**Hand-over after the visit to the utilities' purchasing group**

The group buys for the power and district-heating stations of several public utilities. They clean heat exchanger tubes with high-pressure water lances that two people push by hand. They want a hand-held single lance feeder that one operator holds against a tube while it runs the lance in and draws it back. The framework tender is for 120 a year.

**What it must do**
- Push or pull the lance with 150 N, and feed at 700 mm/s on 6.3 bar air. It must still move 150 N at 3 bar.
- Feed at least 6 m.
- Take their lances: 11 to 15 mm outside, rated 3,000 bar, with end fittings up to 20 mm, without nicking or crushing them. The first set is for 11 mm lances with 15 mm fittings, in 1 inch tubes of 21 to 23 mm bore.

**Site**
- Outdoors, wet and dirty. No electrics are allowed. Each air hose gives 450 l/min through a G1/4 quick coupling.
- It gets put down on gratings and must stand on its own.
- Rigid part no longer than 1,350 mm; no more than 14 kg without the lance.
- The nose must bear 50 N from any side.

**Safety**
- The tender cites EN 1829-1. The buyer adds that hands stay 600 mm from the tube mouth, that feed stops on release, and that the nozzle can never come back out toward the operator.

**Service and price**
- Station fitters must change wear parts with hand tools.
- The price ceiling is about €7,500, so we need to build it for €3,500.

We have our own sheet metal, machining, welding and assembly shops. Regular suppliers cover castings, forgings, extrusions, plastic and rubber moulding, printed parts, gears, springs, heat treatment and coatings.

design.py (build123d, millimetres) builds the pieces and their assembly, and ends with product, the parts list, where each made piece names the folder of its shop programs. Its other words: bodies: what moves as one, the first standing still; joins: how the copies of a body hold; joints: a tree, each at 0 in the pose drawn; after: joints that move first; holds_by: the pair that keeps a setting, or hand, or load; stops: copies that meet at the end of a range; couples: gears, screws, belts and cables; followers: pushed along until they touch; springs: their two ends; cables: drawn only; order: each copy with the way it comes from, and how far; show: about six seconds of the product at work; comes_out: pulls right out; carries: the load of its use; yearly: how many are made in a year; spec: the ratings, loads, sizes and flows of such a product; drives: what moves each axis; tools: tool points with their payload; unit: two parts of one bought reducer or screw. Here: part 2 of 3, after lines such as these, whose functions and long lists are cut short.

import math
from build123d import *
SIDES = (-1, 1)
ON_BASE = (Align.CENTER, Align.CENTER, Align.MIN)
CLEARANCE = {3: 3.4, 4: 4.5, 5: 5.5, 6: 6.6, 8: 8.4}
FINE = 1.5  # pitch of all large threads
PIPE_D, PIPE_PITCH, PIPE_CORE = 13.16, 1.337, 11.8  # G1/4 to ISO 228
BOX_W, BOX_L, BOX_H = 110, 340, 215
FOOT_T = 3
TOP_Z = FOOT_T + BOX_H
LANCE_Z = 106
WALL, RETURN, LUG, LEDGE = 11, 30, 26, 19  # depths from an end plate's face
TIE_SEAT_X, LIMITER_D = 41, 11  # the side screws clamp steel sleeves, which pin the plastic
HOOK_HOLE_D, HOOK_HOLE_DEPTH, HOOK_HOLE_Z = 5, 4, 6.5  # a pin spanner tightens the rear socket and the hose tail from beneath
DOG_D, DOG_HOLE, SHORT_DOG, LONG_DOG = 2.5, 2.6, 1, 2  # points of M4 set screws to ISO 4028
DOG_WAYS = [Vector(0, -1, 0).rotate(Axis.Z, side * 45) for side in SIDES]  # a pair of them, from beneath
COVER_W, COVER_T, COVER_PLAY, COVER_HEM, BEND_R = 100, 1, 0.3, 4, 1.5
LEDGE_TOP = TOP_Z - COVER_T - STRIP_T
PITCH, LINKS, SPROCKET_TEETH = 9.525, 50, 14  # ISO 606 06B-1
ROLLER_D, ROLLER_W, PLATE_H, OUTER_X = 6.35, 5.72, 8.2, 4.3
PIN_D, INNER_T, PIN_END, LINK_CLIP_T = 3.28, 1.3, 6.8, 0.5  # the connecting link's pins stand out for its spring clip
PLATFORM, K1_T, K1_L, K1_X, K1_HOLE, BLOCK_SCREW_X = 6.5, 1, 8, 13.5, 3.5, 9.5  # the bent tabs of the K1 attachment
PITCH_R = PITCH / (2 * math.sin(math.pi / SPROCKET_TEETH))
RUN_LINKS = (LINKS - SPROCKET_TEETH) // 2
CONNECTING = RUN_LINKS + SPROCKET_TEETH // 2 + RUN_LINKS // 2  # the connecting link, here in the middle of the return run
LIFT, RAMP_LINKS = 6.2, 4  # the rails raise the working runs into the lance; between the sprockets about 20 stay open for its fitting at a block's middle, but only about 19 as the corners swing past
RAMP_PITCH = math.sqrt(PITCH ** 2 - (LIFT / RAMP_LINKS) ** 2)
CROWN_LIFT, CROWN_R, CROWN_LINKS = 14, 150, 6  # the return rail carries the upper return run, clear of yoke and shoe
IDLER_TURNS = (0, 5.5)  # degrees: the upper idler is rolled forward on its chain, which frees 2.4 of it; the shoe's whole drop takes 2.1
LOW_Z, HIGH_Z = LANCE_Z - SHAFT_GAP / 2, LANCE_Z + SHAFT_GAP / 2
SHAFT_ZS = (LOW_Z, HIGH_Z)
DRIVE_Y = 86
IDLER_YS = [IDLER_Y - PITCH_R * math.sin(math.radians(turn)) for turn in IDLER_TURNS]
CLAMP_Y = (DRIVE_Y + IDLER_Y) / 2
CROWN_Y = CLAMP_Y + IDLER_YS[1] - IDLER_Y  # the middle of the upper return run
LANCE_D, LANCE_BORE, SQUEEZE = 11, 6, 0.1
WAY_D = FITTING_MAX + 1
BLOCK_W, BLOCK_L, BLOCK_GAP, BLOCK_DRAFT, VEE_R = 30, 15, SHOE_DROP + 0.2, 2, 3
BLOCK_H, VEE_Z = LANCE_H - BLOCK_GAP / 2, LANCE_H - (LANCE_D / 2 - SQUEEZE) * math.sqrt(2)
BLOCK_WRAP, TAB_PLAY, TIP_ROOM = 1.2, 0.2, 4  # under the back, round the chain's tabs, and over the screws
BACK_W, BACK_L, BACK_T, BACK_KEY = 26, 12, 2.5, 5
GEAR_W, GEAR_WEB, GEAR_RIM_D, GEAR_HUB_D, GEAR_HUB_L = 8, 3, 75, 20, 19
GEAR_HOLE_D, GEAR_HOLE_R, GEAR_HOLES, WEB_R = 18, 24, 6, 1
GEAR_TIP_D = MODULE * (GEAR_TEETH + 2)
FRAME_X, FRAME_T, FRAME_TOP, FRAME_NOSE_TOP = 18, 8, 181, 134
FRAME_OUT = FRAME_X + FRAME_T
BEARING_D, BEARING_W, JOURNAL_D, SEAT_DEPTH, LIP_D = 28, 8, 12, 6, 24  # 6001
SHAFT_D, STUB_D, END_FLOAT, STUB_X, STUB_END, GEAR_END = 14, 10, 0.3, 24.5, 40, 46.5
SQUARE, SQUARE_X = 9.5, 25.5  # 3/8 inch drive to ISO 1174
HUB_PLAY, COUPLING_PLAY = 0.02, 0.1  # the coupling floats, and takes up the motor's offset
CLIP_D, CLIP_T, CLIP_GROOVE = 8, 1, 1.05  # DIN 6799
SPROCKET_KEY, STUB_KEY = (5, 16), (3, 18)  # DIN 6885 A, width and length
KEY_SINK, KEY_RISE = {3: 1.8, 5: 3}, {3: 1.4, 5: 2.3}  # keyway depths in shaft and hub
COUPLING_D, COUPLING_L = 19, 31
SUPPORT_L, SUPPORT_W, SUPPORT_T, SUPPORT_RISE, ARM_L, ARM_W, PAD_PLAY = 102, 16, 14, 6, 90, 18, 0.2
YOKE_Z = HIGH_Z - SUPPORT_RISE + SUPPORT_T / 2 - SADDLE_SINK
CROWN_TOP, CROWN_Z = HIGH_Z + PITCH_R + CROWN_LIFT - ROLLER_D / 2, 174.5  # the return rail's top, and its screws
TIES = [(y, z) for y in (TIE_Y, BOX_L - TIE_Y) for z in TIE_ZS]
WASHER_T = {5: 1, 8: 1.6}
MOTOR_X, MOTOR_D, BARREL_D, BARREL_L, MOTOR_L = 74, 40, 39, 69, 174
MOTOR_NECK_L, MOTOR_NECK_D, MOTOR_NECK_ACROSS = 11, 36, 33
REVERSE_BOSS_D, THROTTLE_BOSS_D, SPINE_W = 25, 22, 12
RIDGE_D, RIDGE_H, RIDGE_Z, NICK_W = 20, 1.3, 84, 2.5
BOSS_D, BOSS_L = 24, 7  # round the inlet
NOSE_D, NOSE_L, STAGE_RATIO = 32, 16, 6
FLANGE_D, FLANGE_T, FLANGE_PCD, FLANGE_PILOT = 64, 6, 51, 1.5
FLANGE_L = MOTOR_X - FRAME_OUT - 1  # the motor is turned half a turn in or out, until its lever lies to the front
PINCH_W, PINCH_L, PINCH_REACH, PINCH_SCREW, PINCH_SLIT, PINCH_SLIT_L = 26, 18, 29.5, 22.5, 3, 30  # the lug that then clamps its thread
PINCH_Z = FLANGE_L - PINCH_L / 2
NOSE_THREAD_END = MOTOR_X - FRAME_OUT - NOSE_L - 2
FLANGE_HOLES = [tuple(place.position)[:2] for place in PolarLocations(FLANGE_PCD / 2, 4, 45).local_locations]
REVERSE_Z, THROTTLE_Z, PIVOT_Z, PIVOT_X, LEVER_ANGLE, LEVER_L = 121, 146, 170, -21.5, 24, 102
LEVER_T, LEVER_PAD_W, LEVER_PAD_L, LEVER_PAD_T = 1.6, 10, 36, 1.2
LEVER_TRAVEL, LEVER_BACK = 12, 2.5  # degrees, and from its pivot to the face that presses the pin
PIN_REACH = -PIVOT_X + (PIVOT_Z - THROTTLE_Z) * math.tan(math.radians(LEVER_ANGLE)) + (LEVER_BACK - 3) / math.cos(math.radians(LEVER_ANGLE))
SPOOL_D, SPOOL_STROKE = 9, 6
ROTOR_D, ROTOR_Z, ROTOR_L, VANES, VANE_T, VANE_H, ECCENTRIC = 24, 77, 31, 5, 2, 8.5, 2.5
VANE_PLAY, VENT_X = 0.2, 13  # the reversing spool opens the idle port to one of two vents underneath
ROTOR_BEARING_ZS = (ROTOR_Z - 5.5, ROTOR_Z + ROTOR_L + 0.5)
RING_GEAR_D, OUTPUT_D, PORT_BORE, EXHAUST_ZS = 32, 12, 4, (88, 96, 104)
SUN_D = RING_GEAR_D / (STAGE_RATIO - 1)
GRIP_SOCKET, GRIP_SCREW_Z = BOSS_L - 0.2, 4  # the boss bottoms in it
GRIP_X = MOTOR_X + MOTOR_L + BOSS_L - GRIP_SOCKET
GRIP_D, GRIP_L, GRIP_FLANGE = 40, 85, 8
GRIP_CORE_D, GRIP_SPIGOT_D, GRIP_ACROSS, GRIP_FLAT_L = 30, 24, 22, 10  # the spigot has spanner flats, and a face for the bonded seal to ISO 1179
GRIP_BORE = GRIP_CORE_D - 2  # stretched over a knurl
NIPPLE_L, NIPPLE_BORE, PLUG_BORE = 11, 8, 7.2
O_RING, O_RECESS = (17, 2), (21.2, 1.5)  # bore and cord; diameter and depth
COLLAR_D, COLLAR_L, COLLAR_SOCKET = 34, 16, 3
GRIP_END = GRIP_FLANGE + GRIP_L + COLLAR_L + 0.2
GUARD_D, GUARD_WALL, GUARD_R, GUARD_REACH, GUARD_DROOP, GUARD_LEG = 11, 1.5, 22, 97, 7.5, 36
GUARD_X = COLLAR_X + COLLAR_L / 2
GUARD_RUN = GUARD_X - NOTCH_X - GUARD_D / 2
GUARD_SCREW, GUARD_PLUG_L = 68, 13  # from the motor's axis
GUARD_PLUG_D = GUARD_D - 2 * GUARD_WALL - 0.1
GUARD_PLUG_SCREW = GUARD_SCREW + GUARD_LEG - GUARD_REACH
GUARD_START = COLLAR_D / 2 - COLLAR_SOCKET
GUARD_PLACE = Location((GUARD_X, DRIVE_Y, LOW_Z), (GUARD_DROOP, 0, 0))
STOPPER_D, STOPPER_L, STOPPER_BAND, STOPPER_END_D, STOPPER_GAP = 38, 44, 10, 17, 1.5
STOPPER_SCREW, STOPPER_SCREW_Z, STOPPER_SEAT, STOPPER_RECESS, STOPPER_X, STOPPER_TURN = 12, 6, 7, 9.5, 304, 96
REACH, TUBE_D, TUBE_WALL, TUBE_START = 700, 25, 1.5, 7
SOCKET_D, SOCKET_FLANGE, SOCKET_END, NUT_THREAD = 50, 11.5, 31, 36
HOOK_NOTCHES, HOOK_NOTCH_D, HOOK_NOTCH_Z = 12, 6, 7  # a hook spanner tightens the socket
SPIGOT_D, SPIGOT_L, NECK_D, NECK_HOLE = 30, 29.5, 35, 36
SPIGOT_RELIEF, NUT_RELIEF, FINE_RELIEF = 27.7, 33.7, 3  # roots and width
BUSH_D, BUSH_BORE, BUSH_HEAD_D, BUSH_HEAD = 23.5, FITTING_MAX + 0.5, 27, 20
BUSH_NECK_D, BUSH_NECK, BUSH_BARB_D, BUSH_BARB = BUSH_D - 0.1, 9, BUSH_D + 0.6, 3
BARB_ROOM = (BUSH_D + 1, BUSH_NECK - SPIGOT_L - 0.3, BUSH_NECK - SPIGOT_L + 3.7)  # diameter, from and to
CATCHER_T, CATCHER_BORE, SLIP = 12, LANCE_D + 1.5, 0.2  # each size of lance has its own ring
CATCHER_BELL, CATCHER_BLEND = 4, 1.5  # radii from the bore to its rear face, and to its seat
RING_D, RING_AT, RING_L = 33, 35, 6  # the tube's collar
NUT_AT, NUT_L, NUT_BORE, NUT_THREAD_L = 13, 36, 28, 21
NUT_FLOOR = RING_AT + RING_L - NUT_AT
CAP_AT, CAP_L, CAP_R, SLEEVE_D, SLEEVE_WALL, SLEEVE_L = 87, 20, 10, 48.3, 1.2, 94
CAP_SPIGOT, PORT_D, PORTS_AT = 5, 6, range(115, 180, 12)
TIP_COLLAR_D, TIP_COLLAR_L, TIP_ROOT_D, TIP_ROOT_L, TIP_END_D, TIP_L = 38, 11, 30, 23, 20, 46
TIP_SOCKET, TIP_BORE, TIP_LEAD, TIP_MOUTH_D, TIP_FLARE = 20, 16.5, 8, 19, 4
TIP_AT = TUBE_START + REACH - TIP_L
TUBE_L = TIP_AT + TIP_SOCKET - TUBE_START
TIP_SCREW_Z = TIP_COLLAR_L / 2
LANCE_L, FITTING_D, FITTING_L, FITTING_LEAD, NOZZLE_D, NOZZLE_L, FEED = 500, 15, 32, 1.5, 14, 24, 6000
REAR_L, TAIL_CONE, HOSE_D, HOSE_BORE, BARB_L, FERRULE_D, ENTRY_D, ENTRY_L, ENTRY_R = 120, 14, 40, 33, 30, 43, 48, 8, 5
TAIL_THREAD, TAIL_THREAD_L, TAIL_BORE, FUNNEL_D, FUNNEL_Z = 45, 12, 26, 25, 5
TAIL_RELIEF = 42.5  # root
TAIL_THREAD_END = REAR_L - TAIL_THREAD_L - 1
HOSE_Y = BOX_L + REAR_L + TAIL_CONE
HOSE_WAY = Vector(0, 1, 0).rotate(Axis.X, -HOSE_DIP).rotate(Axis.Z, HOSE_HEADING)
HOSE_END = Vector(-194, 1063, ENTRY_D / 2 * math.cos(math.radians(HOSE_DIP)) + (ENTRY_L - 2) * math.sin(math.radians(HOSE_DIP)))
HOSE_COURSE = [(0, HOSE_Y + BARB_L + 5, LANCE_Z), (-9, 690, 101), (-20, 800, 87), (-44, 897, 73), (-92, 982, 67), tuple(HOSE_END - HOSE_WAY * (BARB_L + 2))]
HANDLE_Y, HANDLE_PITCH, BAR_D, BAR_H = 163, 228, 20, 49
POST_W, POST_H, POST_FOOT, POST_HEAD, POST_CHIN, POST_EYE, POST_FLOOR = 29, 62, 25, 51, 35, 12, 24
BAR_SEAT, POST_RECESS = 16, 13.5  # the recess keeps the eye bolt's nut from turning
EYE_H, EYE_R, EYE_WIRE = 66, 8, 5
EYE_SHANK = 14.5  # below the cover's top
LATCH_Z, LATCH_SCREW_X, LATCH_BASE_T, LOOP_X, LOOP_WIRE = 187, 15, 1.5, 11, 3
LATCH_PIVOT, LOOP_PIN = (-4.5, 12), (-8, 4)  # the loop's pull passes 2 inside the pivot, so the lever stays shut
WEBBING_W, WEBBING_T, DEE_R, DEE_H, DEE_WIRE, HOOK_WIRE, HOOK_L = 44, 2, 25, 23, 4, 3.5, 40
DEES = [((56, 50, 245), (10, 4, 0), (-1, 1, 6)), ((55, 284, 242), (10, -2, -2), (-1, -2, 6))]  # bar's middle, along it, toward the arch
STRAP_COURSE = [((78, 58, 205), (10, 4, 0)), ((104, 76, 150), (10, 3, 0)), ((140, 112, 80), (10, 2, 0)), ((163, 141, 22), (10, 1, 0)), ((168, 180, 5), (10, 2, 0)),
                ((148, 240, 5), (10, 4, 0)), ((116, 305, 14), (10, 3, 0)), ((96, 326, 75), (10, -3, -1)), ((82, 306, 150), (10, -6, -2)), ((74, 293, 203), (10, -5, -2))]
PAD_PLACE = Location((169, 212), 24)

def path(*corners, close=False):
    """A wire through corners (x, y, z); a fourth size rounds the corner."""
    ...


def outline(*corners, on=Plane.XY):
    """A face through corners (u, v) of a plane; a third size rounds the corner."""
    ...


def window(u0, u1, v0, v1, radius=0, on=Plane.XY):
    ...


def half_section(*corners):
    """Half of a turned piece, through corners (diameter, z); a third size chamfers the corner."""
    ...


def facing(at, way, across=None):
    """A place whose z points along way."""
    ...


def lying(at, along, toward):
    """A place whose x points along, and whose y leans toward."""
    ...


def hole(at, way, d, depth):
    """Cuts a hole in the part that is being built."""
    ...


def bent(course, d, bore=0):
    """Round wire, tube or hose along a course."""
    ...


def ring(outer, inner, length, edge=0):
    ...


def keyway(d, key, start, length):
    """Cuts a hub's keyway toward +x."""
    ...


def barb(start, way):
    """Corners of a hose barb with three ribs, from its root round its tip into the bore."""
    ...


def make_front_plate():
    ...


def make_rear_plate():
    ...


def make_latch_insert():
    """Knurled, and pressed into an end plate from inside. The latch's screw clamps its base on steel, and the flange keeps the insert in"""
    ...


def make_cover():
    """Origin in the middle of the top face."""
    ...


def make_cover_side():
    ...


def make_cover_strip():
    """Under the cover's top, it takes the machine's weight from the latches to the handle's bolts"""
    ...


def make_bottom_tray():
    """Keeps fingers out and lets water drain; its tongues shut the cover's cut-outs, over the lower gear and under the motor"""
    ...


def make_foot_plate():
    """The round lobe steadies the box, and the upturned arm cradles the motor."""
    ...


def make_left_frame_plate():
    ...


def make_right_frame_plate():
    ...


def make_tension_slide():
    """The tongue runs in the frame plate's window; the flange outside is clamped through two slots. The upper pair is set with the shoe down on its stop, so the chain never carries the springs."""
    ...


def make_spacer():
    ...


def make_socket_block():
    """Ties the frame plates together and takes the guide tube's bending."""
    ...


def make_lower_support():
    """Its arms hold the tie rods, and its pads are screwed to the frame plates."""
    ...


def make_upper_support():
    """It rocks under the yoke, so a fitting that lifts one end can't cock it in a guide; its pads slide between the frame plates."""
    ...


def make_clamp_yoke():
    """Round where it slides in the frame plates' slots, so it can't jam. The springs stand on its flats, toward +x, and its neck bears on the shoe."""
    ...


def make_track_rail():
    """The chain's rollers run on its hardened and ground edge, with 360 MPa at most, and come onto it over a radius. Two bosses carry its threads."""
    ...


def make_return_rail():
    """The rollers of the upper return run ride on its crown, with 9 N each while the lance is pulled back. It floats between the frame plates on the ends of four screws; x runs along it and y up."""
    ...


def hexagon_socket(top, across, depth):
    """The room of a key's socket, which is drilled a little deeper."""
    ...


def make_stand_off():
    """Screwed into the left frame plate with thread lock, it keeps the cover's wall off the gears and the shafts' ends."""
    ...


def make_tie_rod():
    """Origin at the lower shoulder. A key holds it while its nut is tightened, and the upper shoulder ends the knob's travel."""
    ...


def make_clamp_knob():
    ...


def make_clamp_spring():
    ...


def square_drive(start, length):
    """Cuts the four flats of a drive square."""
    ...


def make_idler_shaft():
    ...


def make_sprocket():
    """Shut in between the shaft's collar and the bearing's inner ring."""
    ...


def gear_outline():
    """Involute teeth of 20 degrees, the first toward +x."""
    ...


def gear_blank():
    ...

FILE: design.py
def make_timing_gear():
    """An odd number of teeth lets two alike mesh with their keys in line."""
    with BuildPart() as part:
        add(gear_blank())
        extrude(Face(Wire.make_circle(GEAR_TIP_D), [gear_outline().outer_wire()]), GEAR_W, dir=(0, 0, 1), mode=Mode.SUBTRACT)
        with PolarLocations(GEAR_HOLE_R, GEAR_HOLES):
            Hole(GEAR_HOLE_D / 2)
        keyway(STUB_D, STUB_KEY[0], 0, GEAR_HUB_L)
    return part.part


def coupling_blank():
    bore = SQUARE + COUPLING_PLAY
    with BuildPart() as part:
        revolve(half_section((bore, 0, 1), (COUPLING_D, 0, 0.5), (COUPLING_D, COUPLING_L, 0.5), (bore, COUPLING_L, 1)))
    return part.part


def make_coupling():
    with BuildPart() as part:
        add(coupling_blank())
        Box(SQUARE + COUPLING_PLAY, SQUARE + COUPLING_PLAY, COUPLING_L, align=ON_BASE, mode=Mode.SUBTRACT)
    return part.part


def span(start, end, links, hangs=0):
    """The pins between two others: in line, or on an arc that hangs to the left (1) or the right (-1)."""
    chord = end - start
    if not hangs:
        return [start + chord * k / links for k in range(1, links)]
    bend = math.sqrt(24 * (1 - chord.length / (links * PITCH)) / (links ** 2 - 1))  # at each pin
    arc = Edge.make_three_point_arc(start, start + (chord + chord.rotate(Axis.Z, 90) * hangs * math.tan(links * bend / 4)) / 2, end)
    return [arc @ (k / links) for k in range(1, links)]


def chain_pins(upper):
    """Round one loop: the drive shaft is the origin, x runs to the idler and y toward the lance. The lower return run hangs free, the upper one on both sides of its rail."""
    wrap = [k * 360 / SPROCKET_TEETH for k in range(SPROCKET_TEETH // 2 + 1)]
    front = [Vector(0, -PITCH_R).rotate(Axis.Z, -angle) for angle in wrap]
    rear = [Vector(IDLER_YS[upper] - DRIVE_Y, 0) + Vector(0, PITCH_R).rotate(Axis.Z, -IDLER_TURNS[upper] - angle) for angle in wrap]
    gripping = [Vector(RAMP_LINKS * RAMP_PITCH + k * PITCH, PITCH_R + LIFT) for k in range(RUN_LINKS - 2 * RAMP_LINKS + 1)]
    if upper:
        radius, free = CROWN_R + ROLLER_D / 2, (RUN_LINKS - CROWN_LINKS) // 2
        centre = Vector(CROWN_Y - DRIVE_Y, radius - PITCH_R - CROWN_LIFT)
        carried = [centre + Vector(0, -radius).rotate(Axis.Z, (CROWN_LINKS / 2 - k) * math.degrees(PITCH / radius)) for k in range(CROWN_LINKS + 1)]
        back = [*span(rear[-1], carried[0], free, -1), *carried, *span(carried[-1], front[0], free, -1)]
    else:
        back = span(rear[-1], front[0], RUN_LINKS, 1)
    return [front[-1], *span(front[-1], gripping[0], RAMP_LINKS), *gripping, *span(gripping[-1], rear[0], RAMP_LINKS), *rear, *back, *front[:-1]]


LOOPS = [[facing((a + b) / 2, Vector(0, 0, 1).cross(b - a), (0, 0, 1)) for a, b in zip(pins, pins[1:] + pins[:1])] for pins in map(chain_pins, (0, 1))]  # each link: x across, z outward


def link_plate(x, thick, high=PLATE_H):
    """Adds a plate to the link that is being built."""
    extrude(window(-(PITCH + high) / 2, (PITCH + high) / 2, -high / 2, high / 2, high / 2, on=Plane.YZ.offset(x)), abs(thick), dir=(math.copysign(1, thick), 0, 0))


def roller_chain(places):
    """Its outer plates are bent over into tabs, and both its ends are inner links."""
    with BuildPart() as inner_link:
        for side in SIDES:
            link_plate(side * ROLLER_W / 2, side * INNER_T)
        with GridLocations(0, PITCH, 1, 2):
            Cylinder(ROLLER_D / 2, ROLLER_W, rotation=(0, 90, 0))
    with BuildPart() as outer_link:
        for side in SIDES:
            link_plate(side * OUTER_X, side * K1_T)
            tip, under = side * K1_X, side * (OUTER_X + K1_T)
            extrude(outline((side * OUTER_X, 0), (under, 0), (under, PLATFORM - K1_T, K1_T / 2), (tip, PLATFORM - K1_T), (tip, PLATFORM), (side * OUTER_X, PLATFORM, 1.5 * K1_T), on=Plane.XZ), K1_L / 2, both=True)
            hole((side * BLOCK_SCREW_X, 0, 0), (0, 0, 1), K1_HOLE, PLATFORM)
        with GridLocations(0, PITCH, 1, 2):
            Cylinder(PIN_D / 2, 2 * OUTER_X + 1, rotation=(0, 90, 0))
    with BuildPart() as part:
        add([place * (inner_link if k % 2 else outer_link).part for k, place in enumerate(places) if k != CONNECTING], clean=False)
        with Locations(places[CONNECTING]), GridLocations(0, PITCH, 1, 2):
            Cylinder(PIN_D / 2 + 0.03, 2 * OUTER_X, rotation=(0, 90, 0), mode=Mode.SUBTRACT)
    return part.part


def make_chain():
    return roller_chain(LOOPS[0])


def make_upper_chain():
    """The same chain as the lower one, as it lies on the return rail."""
    return roller_chain(LOOPS[1])


def make_connecting_link():
    """Plain, with no tabs and no block, so that it opens to the side."""
    with BuildPart() as part:
        link_plate(-OUTER_X, -K1_T)
        with BuildSketch(Plane.YZ.offset(-OUTER_X)):
            with GridLocations(PITCH, 0, 2, 1):
                Circle(PIN_D / 2)
        extrude(amount=OUTER_X + PIN_END)
    return part.part


def make_link_plate():
    """The connecting link's loose plate."""
    with BuildPart() as part:
        link_plate(OUTER_X, K1_T)
        link_plate(OUTER_X + K1_T, LINK_CLIP_T, PLATE_H - 2)
        for side in SIDES:
            hole((0, side * PITCH / 2, 0), (1, 0, 0), PIN_D + 0.02, PIN_END)
    return part.part


def make_block_back():
    """Lies on the chain's tabs, and is screwed to them from beneath."""
    with BuildPart() as part:
        with BuildSketch():
            RectangleRounded(BACK_W, BACK_L, 2)
            Circle(BACK_KEY / 2, mode=Mode.SUBTRACT)
            with GridLocations(2 * BLOCK_SCREW_X, 0, 2, 1):
                Circle(3 / 2, mode=Mode.SUBTRACT)
        extrude(amount=BACK_T)
    return part.part


def block_form():
    """The block with its back still in it. The flanks of its 90 degree groove wedge the lance, and press on it 1.4 times as hard as the clamp."""
    with BuildPart() as part:
        with BuildSketch(Plane.XY.offset(-BLOCK_WRAP)):
            RectangleRounded(BLOCK_W, BLOCK_L, 2)
        extrude(amount=BLOCK_WRAP + BLOCK_H, taper=BLOCK_DRAFT)
        extrude(outline((-BLOCK_H, VEE_Z + BLOCK_H), (0, VEE_Z, VEE_R), (BLOCK_H, VEE_Z + BLOCK_H), on=Plane.XZ), BLOCK_L, both=True, mode=Mode.SUBTRACT)
        for side in SIDES:
            hole((side * BLOCK_SCREW_X, 0, 0), (0, 0, 1), 3, BACK_T)
            hole((side * BLOCK_SCREW_X, 0, BACK_T), (0, 0, 1), TIP_ROOM, BLOCK_H)
    return part.part


def tab_pockets():
    wide = (K1_L + TAB_PLAY) / 2
    with BuildPart() as part:
        for side in SIDES:
            extrude(window(side * (OUTER_X - TAB_PLAY), side * (K1_X + TAB_PLAY), -wide, wide), BLOCK_WRAP, dir=(0, 0, -1))
    return part.part


def make_friction_block():
    """It closes round the back's edges, under it and through its key hole, so it can't lift off; only the two tabs meet bare steel."""
    with BuildPart() as part:
        add(block_form())
        add([make_block_back(), tab_pockets()], mode=Mode.SUBTRACT)
    return part.part


# ---- Motor mount, grip and guard

def make_motor_flange():
    """Its pilot enters the lip of the drive shaft's bearing seat. Beneath, a screw draws its slit shut on the motor's thread"""
    bore, minor, half = COUPLING_D + 2, NOSE_D - FINE, PINCH_W / 2
    with BuildPart() as part:
        revolve(half_section((bore, -FLANGE_PILOT), (LIP_D - 0.05, -FLANGE_PILOT, 0.3), (LIP_D - 0.05, 0), (FLANGE_D, 0, 0.5), (FLANGE_D, FLANGE_T), (MOTOR_D, FLANGE_T), (MOTOR_D, FLANGE_L),
                             (NOSE_D, FLANGE_L, 0.5), (NOSE_D, NOSE_THREAD_END), (minor, NOSE_THREAD_END), (minor, FLANGE_T), (bore, FLANGE_T)))
        with BuildSketch(Plane.XY.offset(FLANGE_L - PINCH_L)) as lug:
            Circle(MOTOR_D / 2)
            add(outline((-half, 0), (-half, -PINCH_REACH, 2), (half, -PINCH_REACH, 2), (half, 0)))
            fillet(lug.vertices().filter_by_position(Axis.Y, -MOTOR_D / 2, -1), 4.5)
            Circle(MOTOR_D / 2, mode=Mode.SUBTRACT)
        extrude(amount=PINCH_L)
        extrude(window(-PINCH_SLIT / 2, PINCH_SLIT / 2, FLANGE_L - PINCH_SLIT_L, 2 * FLANGE_L, PINCH_SLIT / 2, on=Plane.XZ), FLANGE_D, dir=(0, -1, 0), mode=Mode.SUBTRACT)
        hole((0, -PINCH_SCREW, PINCH_Z), (1, 0, 0), CLEARANCE[6], PINCH_W)
        hole((0, -PINCH_SCREW, PINCH_Z), (-1, 0, 0), 6, PINCH_W)
        for place in FLANGE_HOLES:
            hole(place, (0, 0, 1), CLEARANCE[5], FLANGE_T)
    return part.part


def make_grip_tube():
    """Carries the air from the plug to the motor; both threads are G1/4. A steel nipple draws it onto the motor's boss against an O-ring, and two dog points then pin it there."""
    shoulder, socket, (recess, depth) = GRIP_FLANGE + GRIP_L, BOSS_D + 0.1, O_RECESS
    floor, tapped_to = GRIP_SOCKET + depth, GRIP_SOCKET + NIPPLE_L + 2
    with BuildPart() as part:
        revolve(half_section((socket, 0, 0.5), (GRIP_D, 0, 1), (GRIP_D, GRIP_FLANGE, 0.5), (GRIP_CORE_D, GRIP_FLANGE), (GRIP_CORE_D, shoulder, 1), (GRIP_SPIGOT_D, shoulder), (GRIP_SPIGOT_D, GRIP_END, 0.5),
                             (PIPE_D, GRIP_END), (PIPE_D, GRIP_END - NIPPLE_L), (PIPE_CORE, GRIP_END - NIPPLE_L), (PIPE_CORE, tapped_to), (PIPE_D, tapped_to), (PIPE_D, floor), (recess, floor),
                             (recess, GRIP_SOCKET), (socket, GRIP_SOCKET)))
        for side in SIDES:
            extrude(window(side * GRIP_ACROSS / 2, side * GRIP_D, -GRIP_D, GRIP_D, on=Plane.XY.offset(GRIP_END)), GRIP_FLAT_L, dir=(0, 0, -1), mode=Mode.SUBTRACT)
        for way in DOG_WAYS:
            hole(way * (BOSS_D / 2 - 1) + (0, 0, GRIP_SCREW_Z), way, 4, GRIP_D)
    return part.part


def make_grip_sleeve():
    return ring(GRIP_D, GRIP_BORE, GRIP_L)


def make_guard_collar():
    with BuildPart() as part:
        bore = GRIP_SPIGOT_D + SLIP
        revolve(half_section((bore, 0, 0.5), (COLLAR_D, 0, 0.5), (COLLAR_D, COLLAR_L, 1), (bore, COLLAR_L, 0.5)))
        hole((COLLAR_D / 2 - COLLAR_SOCKET, 0, COLLAR_L / 2), (1, 0, 0), GUARD_D + SLIP, COLLAR_D)
        hole((0, 0, COLLAR_L / 2), (0, 1, 0), 4, COLLAR_D)  # a set screw from beneath ties the grip to the guard
    return part.part


def make_guard():
    """Shields the lever and braces the grip. Origin on the motor's axis."""
    course = path((0, -GUARD_START, 0), (0, -GUARD_REACH, 0, GUARD_R), (-GUARD_RUN, -GUARD_REACH, 0, GUARD_R), (-GUARD_RUN, GUARD_LEG - GUARD_REACH, 0))
    with BuildPart() as part:
        add(bent(course, GUARD_D, GUARD_D - 2 * GUARD_WALL))
        hole((-GUARD_RUN - GUARD_D, -GUARD_SCREW, 0), (1, 0, 0), CLEARANCE[5], 2 * GUARD_D)
    return part.part


def make_guard_plug():
    """Shuts the guard's end, and lets the screw clamp solid metal"""
    with BuildPart() as part:
        revolve(half_section((0, 0), (GUARD_PLUG_D, 0), (GUARD_PLUG_D, GUARD_PLUG_L, 0.5), (0, GUARD_PLUG_L)))
        hole((-GUARD_D, 0, GUARD_PLUG_SCREW), (1, 0, 0), CLEARANCE[5], 2 * GUARD_D)
    return part.part


def stopper_blank():
    end, band = STOPPER_L / 2, STOPPER_BAND / 2
    with BuildPart() as part:
        revolve(half_section((LANCE_D, -end), (STOPPER_END_D, -end), (STOPPER_D, -band), (STOPPER_D, band), (STOPPER_END_D, end), (LANCE_D, end)))
    return part.part


def make_stopper_half():
    """Two alike, bored to the lance's size, clamp it and set its depth; between jobs they ride on the guard."""
    with BuildPart() as part:
        add(stopper_blank())
        split(bisect_by=Plane.YZ.offset(STOPPER_GAP / 2))
        hole((0, -STOPPER_SCREW, STOPPER_SCREW_Z), (1, 0, 0), 5, STOPPER_D)
        hole((0, STOPPER_SCREW, STOPPER_SCREW_Z), (1, 0, 0), CLEARANCE[5], STOPPER_D)
        hole((STOPPER_SEAT, STOPPER_SCREW, STOPPER_SCREW_Z), (1, 0, 0), STOPPER_RECESS, STOPPER_D)
    return part.part


# ---- The lance's way

def spigot():
    """Corners of a socket's inner end, from its bore round to its flange. The neck passes the end plate and seats on the socket block"""
    room, near, far = BARB_ROOM
    return [(WAY_D, far), (room, far), (room, near), (BUSH_D, near), (BUSH_D, -SPIGOT_L, 0.5), (SPIGOT_D, -SPIGOT_L, 1), (SPIGOT_D, -WALL - FINE_RELIEF), (SPIGOT_RELIEF, -WALL - FINE_RELIEF),
            (SPIGOT_RELIEF, -WALL), (NECK_D, -WALL, 0.3), (NECK_D, SLIP), (SOCKET_D, SLIP, 0.5)]


def make_front_socket():
    bore, floor, relief = TUBE_D + SLIP, TUBE_START - CATCHER_T, SOCKET_FLANGE + FINE_RELIEF
    with BuildPart() as part:
        revolve(half_section(*spigot(), (SOCKET_D, SOCKET_FLANGE, 0.5), (NUT_RELIEF, SOCKET_FLANGE), (NUT_RELIEF, relief), (NUT_THREAD, relief), (NUT_THREAD, SOCKET_END, 1),
                             (bore, SOCKET_END, 1), (bore, floor), (WAY_D, floor)))
        with BuildSketch(Plane.XY.offset(HOOK_NOTCH_Z)):
            with PolarLocations(SOCKET_D / 2, HOOK_NOTCHES, 180 / HOOK_NOTCHES):
                Circle(HOOK_NOTCH_D / 2)
        extrude(amount=SOCKET_FLANGE, mode=Mode.SUBTRACT)
    return part.part


def make_guide_bush():
    """Leads the lance to the blocks; its barb snaps into the socket"""
    tip = -BUSH_NECK - BUSH_BARB
    with BuildPart() as part:
        revolve(half_section((BUSH_BORE, tip, 0.5), (BUSH_D - 0.5, tip), (BUSH_BARB_D, -BUSH_NECK - 0.5), (BUSH_BARB_D, -BUSH_NECK), (BUSH_NECK_D, -BUSH_NECK), (BUSH_NECK_D, 0),
                             (BUSH_HEAD_D, 0), (BUSH_HEAD_D, BUSH_HEAD, 0.5), (BUSH_BORE, BUSH_HEAD, 2)))
    return part.part


def catcher_blank():
    bore, rim, seat_z = CATCHER_BORE / 2, (TUBE_D - SLIP) / 2, CATCHER_T - (WAY_D - CATCHER_BORE) / 2
    with BuildPart() as part:
        revolve(outline((bore, 0, CATCHER_BELL), (rim, 0), (rim, CATCHER_T), (WAY_D / 2, CATCHER_T), (bore, seat_z, CATCHER_BLEND), on=Plane.XZ))
        chamfer(part.edges().filter_by(GeomType.CIRCLE).group_by(SortBy.RADIUS)[-1], 0.3)
    return part.part


def make_catcher_ring():
    """Two such halves close round the hose, which meets only polished radii. The fitting's chamfer lands in their 45 degree seat, with 21 MPa if the motor stalls"""
    with BuildPart() as part:
        add(catcher_blank())
        split(bisect_by=Plane.YZ.offset(SLIP / 2))
    return part.part


def make_guide_tube():
    with BuildPart() as part:
        add(ring(TUBE_D, TUBE_D - 2 * TUBE_WALL, TUBE_L))
        for at in PORTS_AT:  # return water leaves under the splash sleeve
            hole((-TUBE_D, 0, at - TUBE_START), (1, 0, 0), PORT_D, 2 * TUBE_D)
        for way in DOG_WAYS:
            hole((0, 0, TUBE_L - TIP_SOCKET + TIP_SCREW_Z), way, DOG_HOLE, TUBE_D)
    return part.part


def make_tube_collar():
    with BuildPart() as part:
        revolve(half_section((TUBE_D + SLIP, 0, 0.5), (RING_D, 0, 0.5), (RING_D, RING_L, 0.5), (TUBE_D + SLIP, RING_L, 0.5)))
    return part.part


def make_tube_nut():
    minor = NUT_THREAD - FINE
    with BuildPart() as part:
        revolve(half_section((NUT_THREAD, 0, 0.5), (SOCKET_D, 0, 1.5), (SOCKET_D, NUT_L, 1), (NUT_BORE, NUT_L, 1), (NUT_BORE, NUT_FLOOR, 0.3), (minor, NUT_FLOOR), (minor, NUT_THREAD_L), (NUT_THREAD, NUT_THREAD_L)))
    return part.part


def make_sleeve_cap():
    bore, spigot = TUBE_D + SLIP, SLEEVE_D - 2 * SLEEVE_WALL - SLIP
    with BuildPart() as part:
        revolve(outline((bore / 2, 0), (SLEEVE_D / 2, 0, CAP_R), (SLEEVE_D / 2, CAP_L), (spigot / 2, CAP_L), (spigot / 2, CAP_L + CAP_SPIGOT), (spigot / 2 - 2, CAP_L + CAP_SPIGOT), (spigot / 2 - 2, 9), (spigot / 2 - 7, 4), (bore / 2, 4), on=Plane.XZ))
    return part.part


def make_splash_sleeve():
    return ring(SLEEVE_D, SLEEVE_D - 2 * SLEEVE_WALL, SLEEVE_L)


def make_nose_piece():
    """Its cone enters 1 inch tubes of 21 to 23 bore, and its flared mouth leads the fitting back in. Two dog points hold it, for it is changed with the size of tube and lance."""
    bore = TUBE_D + SLIP
    with BuildPart() as part:
        revolve(half_section((bore, 0, 0.5), (TIP_COLLAR_D, 0, 1), (TIP_COLLAR_D, TIP_COLLAR_L, 1), (TIP_ROOT_D, TIP_COLLAR_L), (TIP_ROOT_D, TIP_ROOT_L), (TIP_END_D, TIP_L), (TIP_MOUTH_D, TIP_L),
                             (TIP_BORE, TIP_L - TIP_FLARE), (TIP_BORE, TIP_SOCKET + TIP_LEAD), (TUBE_D - 2 * TUBE_WALL, TIP_SOCKET), (bore, TIP_SOCKET)))
        for way in DOG_WAYS:
            hole((0, 0, TIP_SCREW_Z), way, 4, TIP_COLLAR_D)
    return part.part


def hook_hole():
    hole((0, SOCKET_D / 2 - HOOK_HOLE_DEPTH, HOOK_HOLE_Z), (0, 1, 0), HOOK_HOLE_D, SOCKET_D)


def make_rear_socket():
    minor = TAIL_THREAD - FINE
    with BuildPart() as part:
        revolve(half_section(*spigot(), (SOCKET_D, REAR_L, 0.5), (TAIL_THREAD, REAR_L, 0.5), (TAIL_THREAD, TAIL_THREAD_END), (minor, TAIL_THREAD_END),
                             (minor, 16), (FUNNEL_D, FUNNEL_Z), (WAY_D, FUNNEL_Z - 0.7)))  # the funnel leads the lance in
        hook_hole()
    return part.part

def make_hose_tail():
    root, wide = TAIL_RELIEF, FINE_RELIEF
    with BuildPart() as part:
        revolve(half_section((root - 5, -TAIL_THREAD_L), (TAIL_THREAD, -TAIL_THREAD_L, 1), (TAIL_THREAD, -wide), (root, -wide), (root, 0), (SOCKET_D, 0, 0.5), (SOCKET_D, 3), (FERRULE_D, TAIL_CONE),
                             *barb(TAIL_CONE, 1), (TAIL_BORE, 12), (root - 5, 2)))
        hook_hole()
    return part.part


def make_hose_end():
    """The lance slides in over the round mouth, and its stopper seats there."""
    with BuildPart() as part:
        revolve(half_section((TAIL_BORE, ENTRY_L), (ENTRY_D, ENTRY_L, 2), (ENTRY_D, 0, 0.5), *barb(0, -1)))
        fillet(part.edges().group_by(Axis.Z)[-1].sort_by(SortBy.RADIUS)[0], ENTRY_R)
    return part.part


def hose_course():
    middle = Edge.make_spline([Vector(point) for point in HOSE_COURSE], [Vector(0, 1, 0), HOSE_WAY])
    return Wire([Edge.make_line((0, HOSE_Y, LANCE_Z), HOSE_COURSE[0]), middle, Edge.make_line(HOSE_COURSE[-1], HOSE_END)])


# ---- Bought units

def make_safety_hose():
    return bent(hose_course(), HOSE_D, HOSE_BORE)


def make_hose_clamp():
    with BuildPart() as part:
        add(ring(HOSE_D + 1.2, HOSE_D - 0.4, 9))
        with Locations((HOSE_D / 2 + 4.2, 0, 4.5)):
            Cylinder(4, 16, rotation=(90, 0, 0))
        with BuildSketch(Plane.XZ.offset(8)):
            with Locations((HOSE_D / 2 + 4.2, 4.5)):
                RegularPolygon(3.5, 6, major_radius=False)
        extrude(amount=6)
    return part.part


def make_lance():
    """The leading length, from the swaged fitting back."""
    with BuildPart() as part:
        revolve(half_section((LANCE_BORE, -LANCE_L), (LANCE_D, -LANCE_L, 1), (LANCE_D, 0), (LANCE_BORE, 0)))
    return part.part


def make_nozzle():
    tip = FITTING_L + NOZZLE_L
    with BuildPart() as part:
        revolve(half_section((LANCE_BORE, 0), (FITTING_D, 0, FITTING_LEAD), (FITTING_D, FITTING_L, 1), (NOZZLE_D - 4, FITTING_L), (NOZZLE_D - 4, FITTING_L + 2), (NOZZLE_D, FITTING_L + 2), (NOZZLE_D, tip, 4),
                             (1, tip), (1, tip - 4), (LANCE_BORE, tip - 8)))
        for way in ((1, 0, -0.5), (-1, 0, -0.5), (0, 1, 0.5), (0, -1, 0.5)):  # balanced jets
            hole((0, 0, tip - 13), way, 1, NOZZLE_D)
    return part.part


def make_handle_post():
    """Origin under the eye bolt; y points to the other post."""
    back, foot, head = -POST_EYE, POST_FOOT - POST_EYE, POST_HEAD - POST_EYE
    with BuildPart() as part:
        extrude(outline((back, 0), (foot, 0), (foot, POST_CHIN, 12), (head, POST_CHIN), (head, POST_H), (back, POST_H, 32), on=Plane.YZ), POST_W / 2, both=True)
        fillet([edge for edge in part.edges() if abs(abs(edge.center().X) - POST_W / 2) < 0.01 and edge.center().Z > 0.01], 2.5)
        extrude(window(-POST_RECESS / 2, POST_RECESS / 2, -POST_H, 9, POST_RECESS / 2, on=Plane.XY.offset(POST_FLOOR)), POST_H, dir=(0, 0, 1), mode=Mode.SUBTRACT)
        hole((0, 0, 0), (0, 0, 1), CLEARANCE[8], POST_H)
        hole((0, head, BAR_H), (0, -1, 0), BAR_D, BAR_SEAT)
    return part.part


def make_eye_bolt():
    with BuildPart() as part:
        revolve(half_section((0, -EYE_SHANK), (8, -EYE_SHANK, 0.8), (8, EYE_H - EYE_R - 6), (EYE_WIRE - 0.2, EYE_H - EYE_R), (0, EYE_H - EYE_R)))
        with Locations((0, 0, EYE_H)):
            Torus(EYE_R, EYE_WIRE / 2, rotation=(0, 90, 0))
    return part.part


def make_latch_base():
    """All three parts of a latch have their origin between its screws, on the end plate."""
    with BuildPart() as part:
        ear = LATCH_SCREW_X + 6.5
        extrude(outline((-ear, -5, 4), (ear, -5, 4), (ear, 3, 4), (7, 15), (-7, 15), (-ear, 3, 4), on=Plane.XZ), LATCH_BASE_T, dir=(0, -1, 0))
        for side in SIDES:
            extrude(outline((0, 8), (-7.5, 8), (-7.5, 15, 2), (0, 15), on=Plane.YZ.offset(side * 7)), 1.2, dir=(-side, 0, 0))
            hole((side * LATCH_SCREW_X, 0, 0), (0, -1, 0), CLEARANCE[4], LATCH_BASE_T)
        with Locations((0, *LATCH_PIVOT)):
            Cylinder(1.2, 18, rotation=(0, 90, 0))
        extrude(outline((0, -3.8), (-5, -3.8), (-5, -8), (-3.8, -8), (-3.8, -5), (0, -5), on=Plane.YZ), 4, both=True)  # the lever's catch snaps in behind this lip
    return part.part


def make_latch_lever():
    with BuildPart() as part:
        extrude(outline((-8.5, 15.5), (-8.5, -21, 3), (8.5, -21, 3), (8.5, 15.5), on=Plane.XZ.offset(10)), 1.2, dir=(0, -1, 0))
        for side in SIDES:
            extrude(outline((-10, 15.5), (-10, -14), (-LATCH_BASE_T, -4, 2), (-LATCH_BASE_T, 15.5, 3), on=Plane.YZ.offset(side * 8.5)), 1.2, dir=(-side, 0, 0))
        hole((0, 0, -16), (0, -1, 0), 3, 12)
        hole((-10, *LATCH_PIVOT), (1, 0, 0), 2.5, 20)
        hole((-10, *LOOP_PIN), (1, 0, 0), LOOP_WIRE + 0.1, 20)
        with Locations((0, -7.8, -8)):  # the sprung catch turns on this pin, and a pull at its tail frees the lever
            Cylinder(1, 18, rotation=(0, 90, 0))
        extrude(outline((-9.5, -6.4), (-6.2, -6.4), (-6.2, -8.4), (-3.5, -8.4), (-3.5, -7), (-3, -7), (-2, -8.4), (-2, -10), (-5.4, -10), (-5.4, -25), (-6.6, -25), (-6.6, -10), (-9.5, -10),
                        on=Plane.YZ), 3.5, both=True)
    return part.part


def make_latch_loop():
    """As it sits when shut. Its bowed legs give 90 N a mm, so it draws the cover down with 135 N, and with 70 at the least over the scatter of holes and tab"""
    y, z = LOOP_PIN
    bar = (WALL + COVER_PLAY + COVER_T + LOOP_WIRE / 2 + 0.05, TOP_Z - LATCH_Z + LOOP_WIRE / 2 - 0.03)
    crown = bar[1] + 5
    leg = [(y, z, 2), (y, crown, 12), (bar[0] - 5, crown, 4), (*bar, 2)]
    return bent(path((0.5, y, z), *[(LOOP_X, *corner) for corner in leg], *[(-LOOP_X, *corner) for corner in reversed(leg)], (-0.5, y, z)), LOOP_WIRE)


def make_snap_hook():
    large, small = 11, 6.5
    slope = (large - small) / HOOK_L
    a, b = Vector(slope, math.sqrt(1 - slope ** 2)), Vector(slope, -math.sqrt(1 - slope ** 2))
    far = Vector(HOOK_L, 0)
    return bent(Wire([Edge.make_line(a * large, far + a * small), Edge.make_three_point_arc(far + a * small, far + (small, 0), far + b * small),
                      Edge.make_line(far + b * small, b * large), Edge.make_three_point_arc(b * large, (-large, 0), a * large)]), HOOK_WIRE)


def make_strap_ring():
    return bent(path((0, 0, 0), (DEE_R, 0, 0, 3), (DEE_R, DEE_H, 0, DEE_H - 4), (-DEE_R, DEE_H, 0, DEE_H - 4), (-DEE_R, 0, 0, 3), close=True), DEE_WIRE)


def make_shoulder_strap():
    loop = DEE_WIRE / 2 + WEBBING_T / 2
    ends = [(Vector(bar) + (Vector(near) - Vector(bar)).normalized() * (loop + 0.3), along) for (bar, along, _), (near, _) in zip(DEES, (STRAP_COURSE[0], STRAP_COURSE[-1]))]
    rows = [ends[0], *STRAP_COURSE, ends[1]]
    middle = Edge.make_spline([Vector(point) for point, _ in rows], parameters=list(range(len(rows))))
    across = Edge.make_spline([Vector(point) + Vector(way).normalized() for point, way in rows], parameters=list(range(len(rows))))
    with BuildPart() as part:
        sections = []
        for t in (k / 3 for k in range(3 * len(rows) - 2)):
            here = Vector(middle.geom_adaptor().Value(t))
            place = lying(here, Vector(across.geom_adaptor().Value(t)) - here, Vector(middle.geom_adaptor().DN(t, 1)))
            sections.append(place * window(-WEBBING_W / 2 + 0.3, WEBBING_W / 2 - 0.3, -WEBBING_T / 2, WEBBING_T / 2, on=Plane.XZ))
        loft(sections)
        for bar, along, _ in DEES:
            add(facing(bar, along) * Pos(0, 0, -WEBBING_W / 2) * ring(DEE_WIRE + 2 * WEBBING_T, DEE_WIRE, WEBBING_W))
        with BuildSketch():
            with Locations(PAD_PLACE):
                RectangleRounded(80, 120, 8)
        extrude(amount=8)
    return part.part


def make_air_plug():
    """Quick-coupling plug of 7.2 mm bore, G1/4."""
    with BuildPart() as part:
        revolve(half_section((PLUG_BORE, -10.5), (PIPE_D, -10.5, 0.8), (PIPE_D, 0), (12, 0), (12, 12, 0.8), (9, 12), (9, 15), (11.8, 16), (11.8, 18), (9.6, 20), (9.6, 26.5, 0.6), (PLUG_BORE, 26.5)))
        with BuildSketch():
            RegularPolygon(8.5, 6, major_radius=False)
            Circle(PLUG_BORE / 2, mode=Mode.SUBTRACT)
        extrude(amount=7)
    return part.part


# ---- The air motor

def make_gearbox_case():
    with BuildPart() as part:
        revolve(half_section((26, -NOSE_L), (NOSE_D, -NOSE_L, 1), (NOSE_D, 0), (BARREL_D, 0, 0.5), (BARREL_D, BARREL_L, 0.5), (RING_GEAR_D, BARREL_L), (RING_GEAR_D, 2), (26, 2)))
    return part.part


def carrier(start):
    """Adds a planet carrier with its three planets"""
    add(Solid.make_cylinder(RING_GEAR_D / 2 - 1, 8, Plane.XY.offset(start)))
    for place in PolarLocations((RING_GEAR_D + SUN_D) / 4, 3).local_locations:
        add(place * Solid.make_cylinder(2.5, 10, Plane.XY.offset(start)))
        add(place * Solid.make_cylinder((RING_GEAR_D - SUN_D) / 4 - 0.15, 22, Plane.XY.offset(start + 9)))


def make_gearbox_output():
    end, shoulder = STUB_END + 1 - MOTOR_X, SQUARE_X + COUPLING_L + 0.8 - MOTOR_X
    with BuildPart() as part:
        revolve(half_section((0, end), (12.7, end, 1), (12.7, shoulder), (14, shoulder), (14, -NOSE_L), (OUTPUT_D, -NOSE_L), (OUTPUT_D, 1), (14, 1), (14, 3), (0, 3)))
        square_drive(end, shoulder - end)
        carrier(3)
    return part.part


def make_gearbox_stage():
    with BuildPart() as part:
        revolve(half_section((0, 11.2), (SUN_D, 11.2), (SUN_D, 36), (0, 36)))
        carrier(35)
    return part.part


def make_motor_rotor():
    end = ROTOR_Z + ROTOR_L
    with BuildPart() as part:
        revolve(half_section((0, 43.2), (SUN_D, 43.2), (SUN_D, ROTOR_Z - 6), (6, ROTOR_Z - 6), (6, ROTOR_Z + 0.05), (ROTOR_D, ROTOR_Z + 0.05), (ROTOR_D, end - 0.05), (6, end - 0.05), (6, end + 6), (0, end + 6)))
        with BuildSketch(Plane.XY.offset(ROTOR_Z)):
            with PolarLocations(ROTOR_D / 2, VANES):
                Rectangle(2 * VANE_H, VANE_T + VANE_PLAY)
        extrude(amount=ROTOR_L, mode=Mode.SUBTRACT)
        with BuildSketch(Plane.XY.offset(ROTOR_Z + 0.1)):
            with PolarLocations((ROTOR_D - VANE_H) / 2 - 0.2, VANES):
                Rectangle(VANE_H, VANE_T)
        extrude(amount=ROTOR_L - 0.2)
    return part.part


def make_motor_housing():
    """Eccentric cylinder, reversing valve, throttle valve and G1/4 inlet; the lever lies toward -x."""
    r, end, neck, inlet = MOTOR_D / 2, ROTOR_Z + ROTOR_L, MOTOR_L - MOTOR_NECK_L, MOTOR_L + BOSS_L
    with BuildPart() as part:
        revolve(half_section((0, BARREL_L), (MOTOR_D, BARREL_L, 0.6), (MOTOR_D, neck, 1.5), (MOTOR_NECK_D, neck), (MOTOR_NECK_D, MOTOR_L, 0.5), (BOSS_D, MOTOR_L), (BOSS_D, inlet, 0.3), (0, inlet)))
        with BuildSketch(Plane.XY.offset(neck + 1)):  # spanner flats
            Circle(MOTOR_D)
            RegularPolygon(MOTOR_NECK_ACROSS / 2, 6, major_radius=False, mode=Mode.SUBTRACT)
        extrude(amount=MOTOR_NECK_L, mode=Mode.SUBTRACT)
        with BuildSketch(Plane.XZ) as bosses:  # over the two valves, blended into a spine that runs to the neck
            add(window(-SPINE_W / 2, SPINE_W / 2, REVERSE_Z, neck - 1.5))
            for z, d in ((REVERSE_Z, REVERSE_BOSS_D), (THROTTLE_Z, THROTTLE_BOSS_D)):
                with Locations((0, z)):
                    Circle(d / 2)
            fillet([corner for corner in bosses.vertices() if abs(abs(corner.X) - SPINE_W / 2) < 0.01 and corner.Y < neck - 2], 2)
        extrude(amount=-r - 0.3)
        add(Pos(RIDGE_D / 2 - r - RIDGE_H, 0, 0) * Solid.make_cylinder(RIDGE_D / 2, neck - 1.5 - RIDGE_Z, Plane.XY.offset(RIDGE_Z)))
        extrude(window(-MOTOR_D, 2.5 - r, -r, r, on=Plane.XY.offset(RIDGE_Z)), NICK_W, dir=(0, 0, -1), mode=Mode.SUBTRACT)
        extrude(outline((-15, PIVOT_Z - 4), (PIVOT_X - 1.9, PIVOT_Z - 4, 1.5), (PIVOT_X - 1.9, PIVOT_Z + 3, 1.5), (-15, PIVOT_Z + 3), on=Plane.XZ), 4.8, both=True)
        with Locations((PIVOT_X, 0, PIVOT_Z)):
            Cylinder(1.25, 14, rotation=(90, 0, 0))
        hole((0, -ECCENTRIC, ROTOR_Z), (0, 0, 1), ROTOR_D + 2 * ECCENTRIC + 0.2, ROTOR_L)
        hole((0, 0, BARREL_L), (0, 0, 1), SUN_D + 1, end + 7 - BARREL_L)
        for z in ROTOR_BEARING_ZS:
            hole((0, 0, z), (0, 0, 1), 13, 5)
        for z in EXHAUST_ZS:
            hole((0, -ROTOR_D / 2, z), (0, -1, 0), PORT_BORE, r)
        hole((0, 0, REVERSE_Z), (0, 0, 1), 5, MOTOR_L)
        hole((0, 0, inlet), (0, 0, -1), PIPE_D, NIPPLE_L + 2)
        for way in DOG_WAYS:  # spotted through the grip once that is tight
            hole(way * (BOSS_D / 2 - LONG_DOG) + (0, 0, inlet - GRIP_SOCKET + GRIP_SCREW_Z), way, DOG_HOLE, BOSS_D)
        for z, way in ((REVERSE_Z, 1), (THROTTLE_Z, -1)):
            hole((0, 0, z), (way, 0, 0), 6.1, MOTOR_D)
            hole((way * 12, 0, z), (-way, 0, 0), SPOOL_D, 30)
        for side in SIDES:
            hole((side * 5, 0, REVERSE_Z), (side * 9, -2, -15), PORT_BORE, 19)
            hole((side * VENT_X, 0, REVERSE_Z), (0, -1, 0), PORT_BORE, r)
    return part.part


def make_throttle_pin():
    """Along z, out of the motor; pressed in, its waist opens the inlet."""
    d = SPOOL_D - 0.05
    with BuildPart() as part:
        revolve(half_section((0, SPOOL_STROKE - 18), (4, SPOOL_STROKE - 18), (4, -3.5), (d, -3.5), (d, 3.2), (3.5, 3.2), (3.5, 9), (d, 9), (d, 12), (6, 12), (6, PIN_REACH), (0, PIN_REACH)))
        with Locations((0, 0, PIN_REACH)):
            Sphere(3)
    return part.part


def make_reverse_button():
    """Pressed in, its waist feeds the other side of the cylinder."""
    d, head = SPOOL_D - 0.05, MOTOR_D / 2 + SPOOL_STROKE + 1
    with BuildPart() as part:
        revolve(half_section((0, SPOOL_STROKE - 18), (4, SPOOL_STROKE - 18), (4, -8), (d, -8), (d, -1.5), (3.5, -1.5), (3.5, 7.5), (d, 7.5), (d, 12), (6, 12), (6, head), (18, head, 1), (18, head + 5, 2), (0, head + 5)))
    return part.part


def make_motor_lever():
    """Origin on its pivot, long toward -z."""
    with BuildPart() as part:
        extrude(outline((-6.5, 3), (-6.5, -LEVER_L, 3), (6.5, -LEVER_L, 3), (6.5, 3), on=Plane.YZ.offset(-LEVER_BACK)), LEVER_T, dir=(-1, 0, 0))
        for side in SIDES:
            extrude(outline((-LEVER_BACK, 3), (2.6, 3, 2), (2.6, -6), (0, -32), (-LEVER_BACK, -36), on=Plane.XZ.offset(side * 6.5)), 1.5, dir=(0, side, 0))
        extrude(window(-LEVER_PAD_W / 2, LEVER_PAD_W / 2, 3 - LEVER_PAD_L, 3, 1.5, on=Plane.YZ.offset(-LEVER_BACK - LEVER_T)), LEVER_PAD_T, dir=(-1, 0, 0))
        hole((0, -7, 0), (0, 1, 0), 2.6, 14)
    return part.part


# ---- Standard parts

def screw(size, length, head, key, top):
    with BuildPart() as part:
        revolve(half_section((0, -length), (size, -length, 0.1 * size), *head, (0, top)))
        with BuildSketch(Plane.XY.offset(top)):
            RegularPolygon(key / 2, 6, major_radius=False)
        extrude(amount=-0.35 * size, mode=Mode.SUBTRACT)
    return part.part


def cap_screw(size, length):
    d, key = {3: (5.5, 2.5), 4: (7, 3), 5: (8.5, 4), 6: (10, 5)}[size]
    return screw(size, length, [(size, 0), (d, 0), (d, size, 0.1 * size)], key, size)


def button_screw(size, length):
    d, key = {4: (7.6, 2.5), 5: (9.5, 3)}[size]
    return screw(size, length, [(size, 0), (d, 0), (d, 0.08 * size), (0.9 * d, 0.22 * size), (0.45 * d, 0.55 * size)], key, 0.55 * size)


def dog_screw(length, dog):
    """M4; origin at the root of its point."""
    with BuildPart() as part:
        revolve(half_section((0, -dog), (DOG_D, -dog), (DOG_D, 0), (4, 0, 0.4), (4, length - dog), (0, length - dog)))
        add(hexagon_socket(length - dog, 2, 1.5), mode=Mode.SUBTRACT)
    return part.part


def nut(size, across, high):
    with BuildPart() as part:
        with BuildSketch():
            RegularPolygon(across / 2, 6, major_radius=False)
            Circle(size / 2, mode=Mode.SUBTRACT)
        extrude(amount=high)
    return part.part


def make_key(wide, long):
    """Lies along z on x = 0."""
    with BuildPart() as part:
        with BuildSketch(Plane.YZ):
            SlotOverall(long, wide, rotation=90)
        extrude(amount=wide)
    return part.part


def make_o_ring():
    bore, cord = O_RING
    with BuildPart() as part:
        Torus((bore + cord) / 2, cord / 2)
    return part.part


def make_clip():
    with BuildPart() as part:
        add(ring(2 * CLIP_D, CLIP_D, CLIP_T))
        extrude(outline((0, -3.2), (CLIP_D, -4.5), (CLIP_D, 4.5), (0, 3.2)), CLIP_T, dir=(0, 0, 1), mode=Mode.SUBTRACT)
    return part.part


# ---- Places

def across(x, y, z, way=1):
    """z along the shafts, x up."""
    return facing((x, y, z), (way, 0, 0), (0, 0, 1))


def forward(at):
    return facing((0, -at, LANCE_Z), (0, -1, 0), (1, 0, 0))


def rearward(y):
    return facing((0, y, LANCE_Z), (0, 1, 0), (1, 0, 0))


def beside_frame(x, y=0, z=0, way=1):
    """z along the shafts, x toward the rear."""
    return facing((x, y, z), (way, 0, 0), (0, 1, 0))


AXLES = [*[(DRIVE_Y, z) for z in SHAFT_ZS], *zip(IDLER_YS, SHAFT_ZS)]  # drive, upper, lower idler, upper idler
WHEELS = [across(0, *axle) * Rot(0, 0, turn) for axle, turn in zip(AXLES, (0, 0, *IDLER_TURNS))]
TRACKS = [beside_frame(0, DRIVE_Y, LOW_Z), beside_frame(0, DRIVE_Y, HIGH_Z, -1)]
BLOCK_PLACES = [track * loop[k] * Pos(0, 0, PLATFORM) for track, loop in zip(TRACKS, LOOPS) for k in range(0, LINKS, 2) if k != CONNECTING]
CONNECTING_PLACES = [track * loop[CONNECTING] for track, loop in zip(TRACKS, LOOPS)]  # the two bare links pass the lance together
SHOES = [Location((0, CLAMP_Y, LOW_Z + SUPPORT_RISE)), Location((0, CLAMP_Y, HIGH_Z - SUPPORT_RISE), (0, 180, 0))]
ENDS = [Location(), Location((0, BOX_L, 0), (0, 0, 180))]
POSTS = [Location((0, HANDLE_Y + way * HANDLE_PITCH / 2, TOP_Z), (0, 0, 90 + 90 * way)) for way in SIDES]
MOTOR = beside_frame(MOTOR_X, DRIVE_Y, LOW_Z)
FLANGE, GRIP = beside_frame(FRAME_OUT, DRIVE_Y, LOW_Z), beside_frame(GRIP_X, DRIVE_Y, LOW_Z)
COLLAR = GUARD_PLACE * facing((-COLLAR_L / 2, 0, 0), (1, 0, 0), (0, -1, 0))
COLLAR_SCREW = COLLAR * facing((0, COLLAR_D / 2, COLLAR_L / 2), (0, 1, 0))
GRIP_SCREWS = [GRIP * facing(way * (BOSS_D / 2) + (0, 0, GRIP_SCREW_Z), way) for way in DOG_WAYS]
NOSE_SCREWS = [forward(TIP_AT) * facing(way * (TUBE_D / 2) + (0, 0, TIP_SCREW_Z), way) for way in DOG_WAYS]
STOPPER = [GUARD_PLACE * beside_frame(STOPPER_X - GUARD_X, -GUARD_REACH) * Rot(0, 0, STOPPER_TURN + turn) for turn in (0, 180)]
ENTRY = facing(HOSE_END, HOSE_WAY, Vector(0, 0, 1).cross(HOSE_WAY))

if __name__ == "__main__":
    slide, spacer, block, rail, rod, knob, spring = make_tension_slide(), make_spacer(), make_socket_block(), make_track_rail(), make_tie_rod(), make_clamp_knob(), make_clamp_spring()
    idler, sprocket, gear, back, pad = make_idler_shaft(), make_sprocket(), make_timing_gear(), make_block_back(), make_friction_block()
    link, loose_plate, stand_off, catcher = make_connecting_link(), make_link_plate(), make_stand_off(), make_catcher_ring()
    bush, stopper, post, eye, hook, dee = make_guide_bush(), make_stopper_half(), make_handle_post(), make_eye_bolt(), make_snap_hook(), make_strap_ring()
    latch_base, latch_lever, latch_loop, clip = make_latch_base(), make_latch_lever(), make_latch_loop(), make_clip()
    outer_ring, inner_ring = ring(BEARING_D, 17.6, BEARING_W, 0.3), ring(17.1, JOURNAL_D, BEARING_W, 0.3)
    large_key, small_key, output_bearing, rotor_bearing = make_key(*SPROCKET_KEY), make_key(*STUB_KEY), ring(26, OUTPUT_D + 0.04, 8), ring(13, 6.04, 5)
    m3x5, rail_screw, m5x12, m5x16, m5x45, m6x16, m6x35 = [cap_screw(*size) for size in ((3, 5), (4, 12), (5, 12), (5, 16), (5, 45), (6, 16), (6, 35))]
    m4x8, m4x12, countersunk, set_screw = button_screw(4, 8), button_screw(4, 12), screw(4, 12, [(4, -2.48), (8.96, 0)], 2.5, 0), screw(4, 5, [(4, 0)], 2, 0)
    washer_5, washer_8, thin_nut, lock_nut = ring(10, 5.3, WASHER_T[5]), ring(16, 8.4, WASHER_T[8]), nut(8, 13, 4), nut(8, 13, 9.2)
    limiter, insert, grip_screw, nose_screw = ring(LIMITER_D, 6.4, TIE_SEAT_X - FRAME_OUT), make_latch_insert(), dog_screw(8, LONG_DOG), dog_screw(6, SHORT_DOG)
    key_floor = STUB_D / 2 - KEY_SINK[STUB_KEY[0]]
    sprocket_key_floor = SHAFT_D / 2 - KEY_SINK[SPROCKET_KEY[0]]
    assembly = Compound(children=[
        ENDS[0] * make_front_plate(),  # Front plate-1
        ENDS[1] * make_rear_plate(),  # Rear plate-1
        *[end * facing((side * LATCH_SCREW_X, WALL, LATCH_Z), (0, -1, 0)) * insert for end in ENDS for side in SIDES],  # Latch insert
        Location((0, BOX_L / 2, TOP_Z)) * make_cover(),  # Cover-1
        beside_frame(COVER_W / 2 - COVER_T, BOX_L / 2, TOP_Z) * make_cover_side(),  # Cover side-1
        Location((0, BOX_L / 2, LEDGE_TOP)) * make_cover_strip(),  # Cover strip-1
        Location((0, 0, FOOT_T)) * make_bottom_tray(),  # Bottom tray-1
        Location() * make_foot_plate(),  # Foot plate-1
        beside_frame(-FRAME_OUT) * make_left_frame_plate(),  # Left frame plate-1
        beside_frame(FRAME_X) * make_right_frame_plate(),  # Right frame plate-1
        *[across(0, y, z) * spacer for y, z in TIES],  # Spacer
        *[end * rearward(WALL) * block for end in ENDS],  # Socket block
        *[beside_frame(side * FRAME_X, *axle, side) * slide for side in SIDES for axle in AXLES[2:]],  # Tension slide
        SHOES[0] * make_lower_support(),  # Lower support-1
        SHOES[1] * make_upper_support(),  # Upper support-1
        across(0, CLAMP_Y, YOKE_Z) * make_clamp_yoke(),  # Clamp yoke-1
        *[shoe * Pos(0, 0, SUPPORT_T / 2) * rail for shoe in SHOES],  # Track rail
        beside_frame(0, CROWN_Y, CROWN_Z) * make_return_rail(),  # Return rail-1
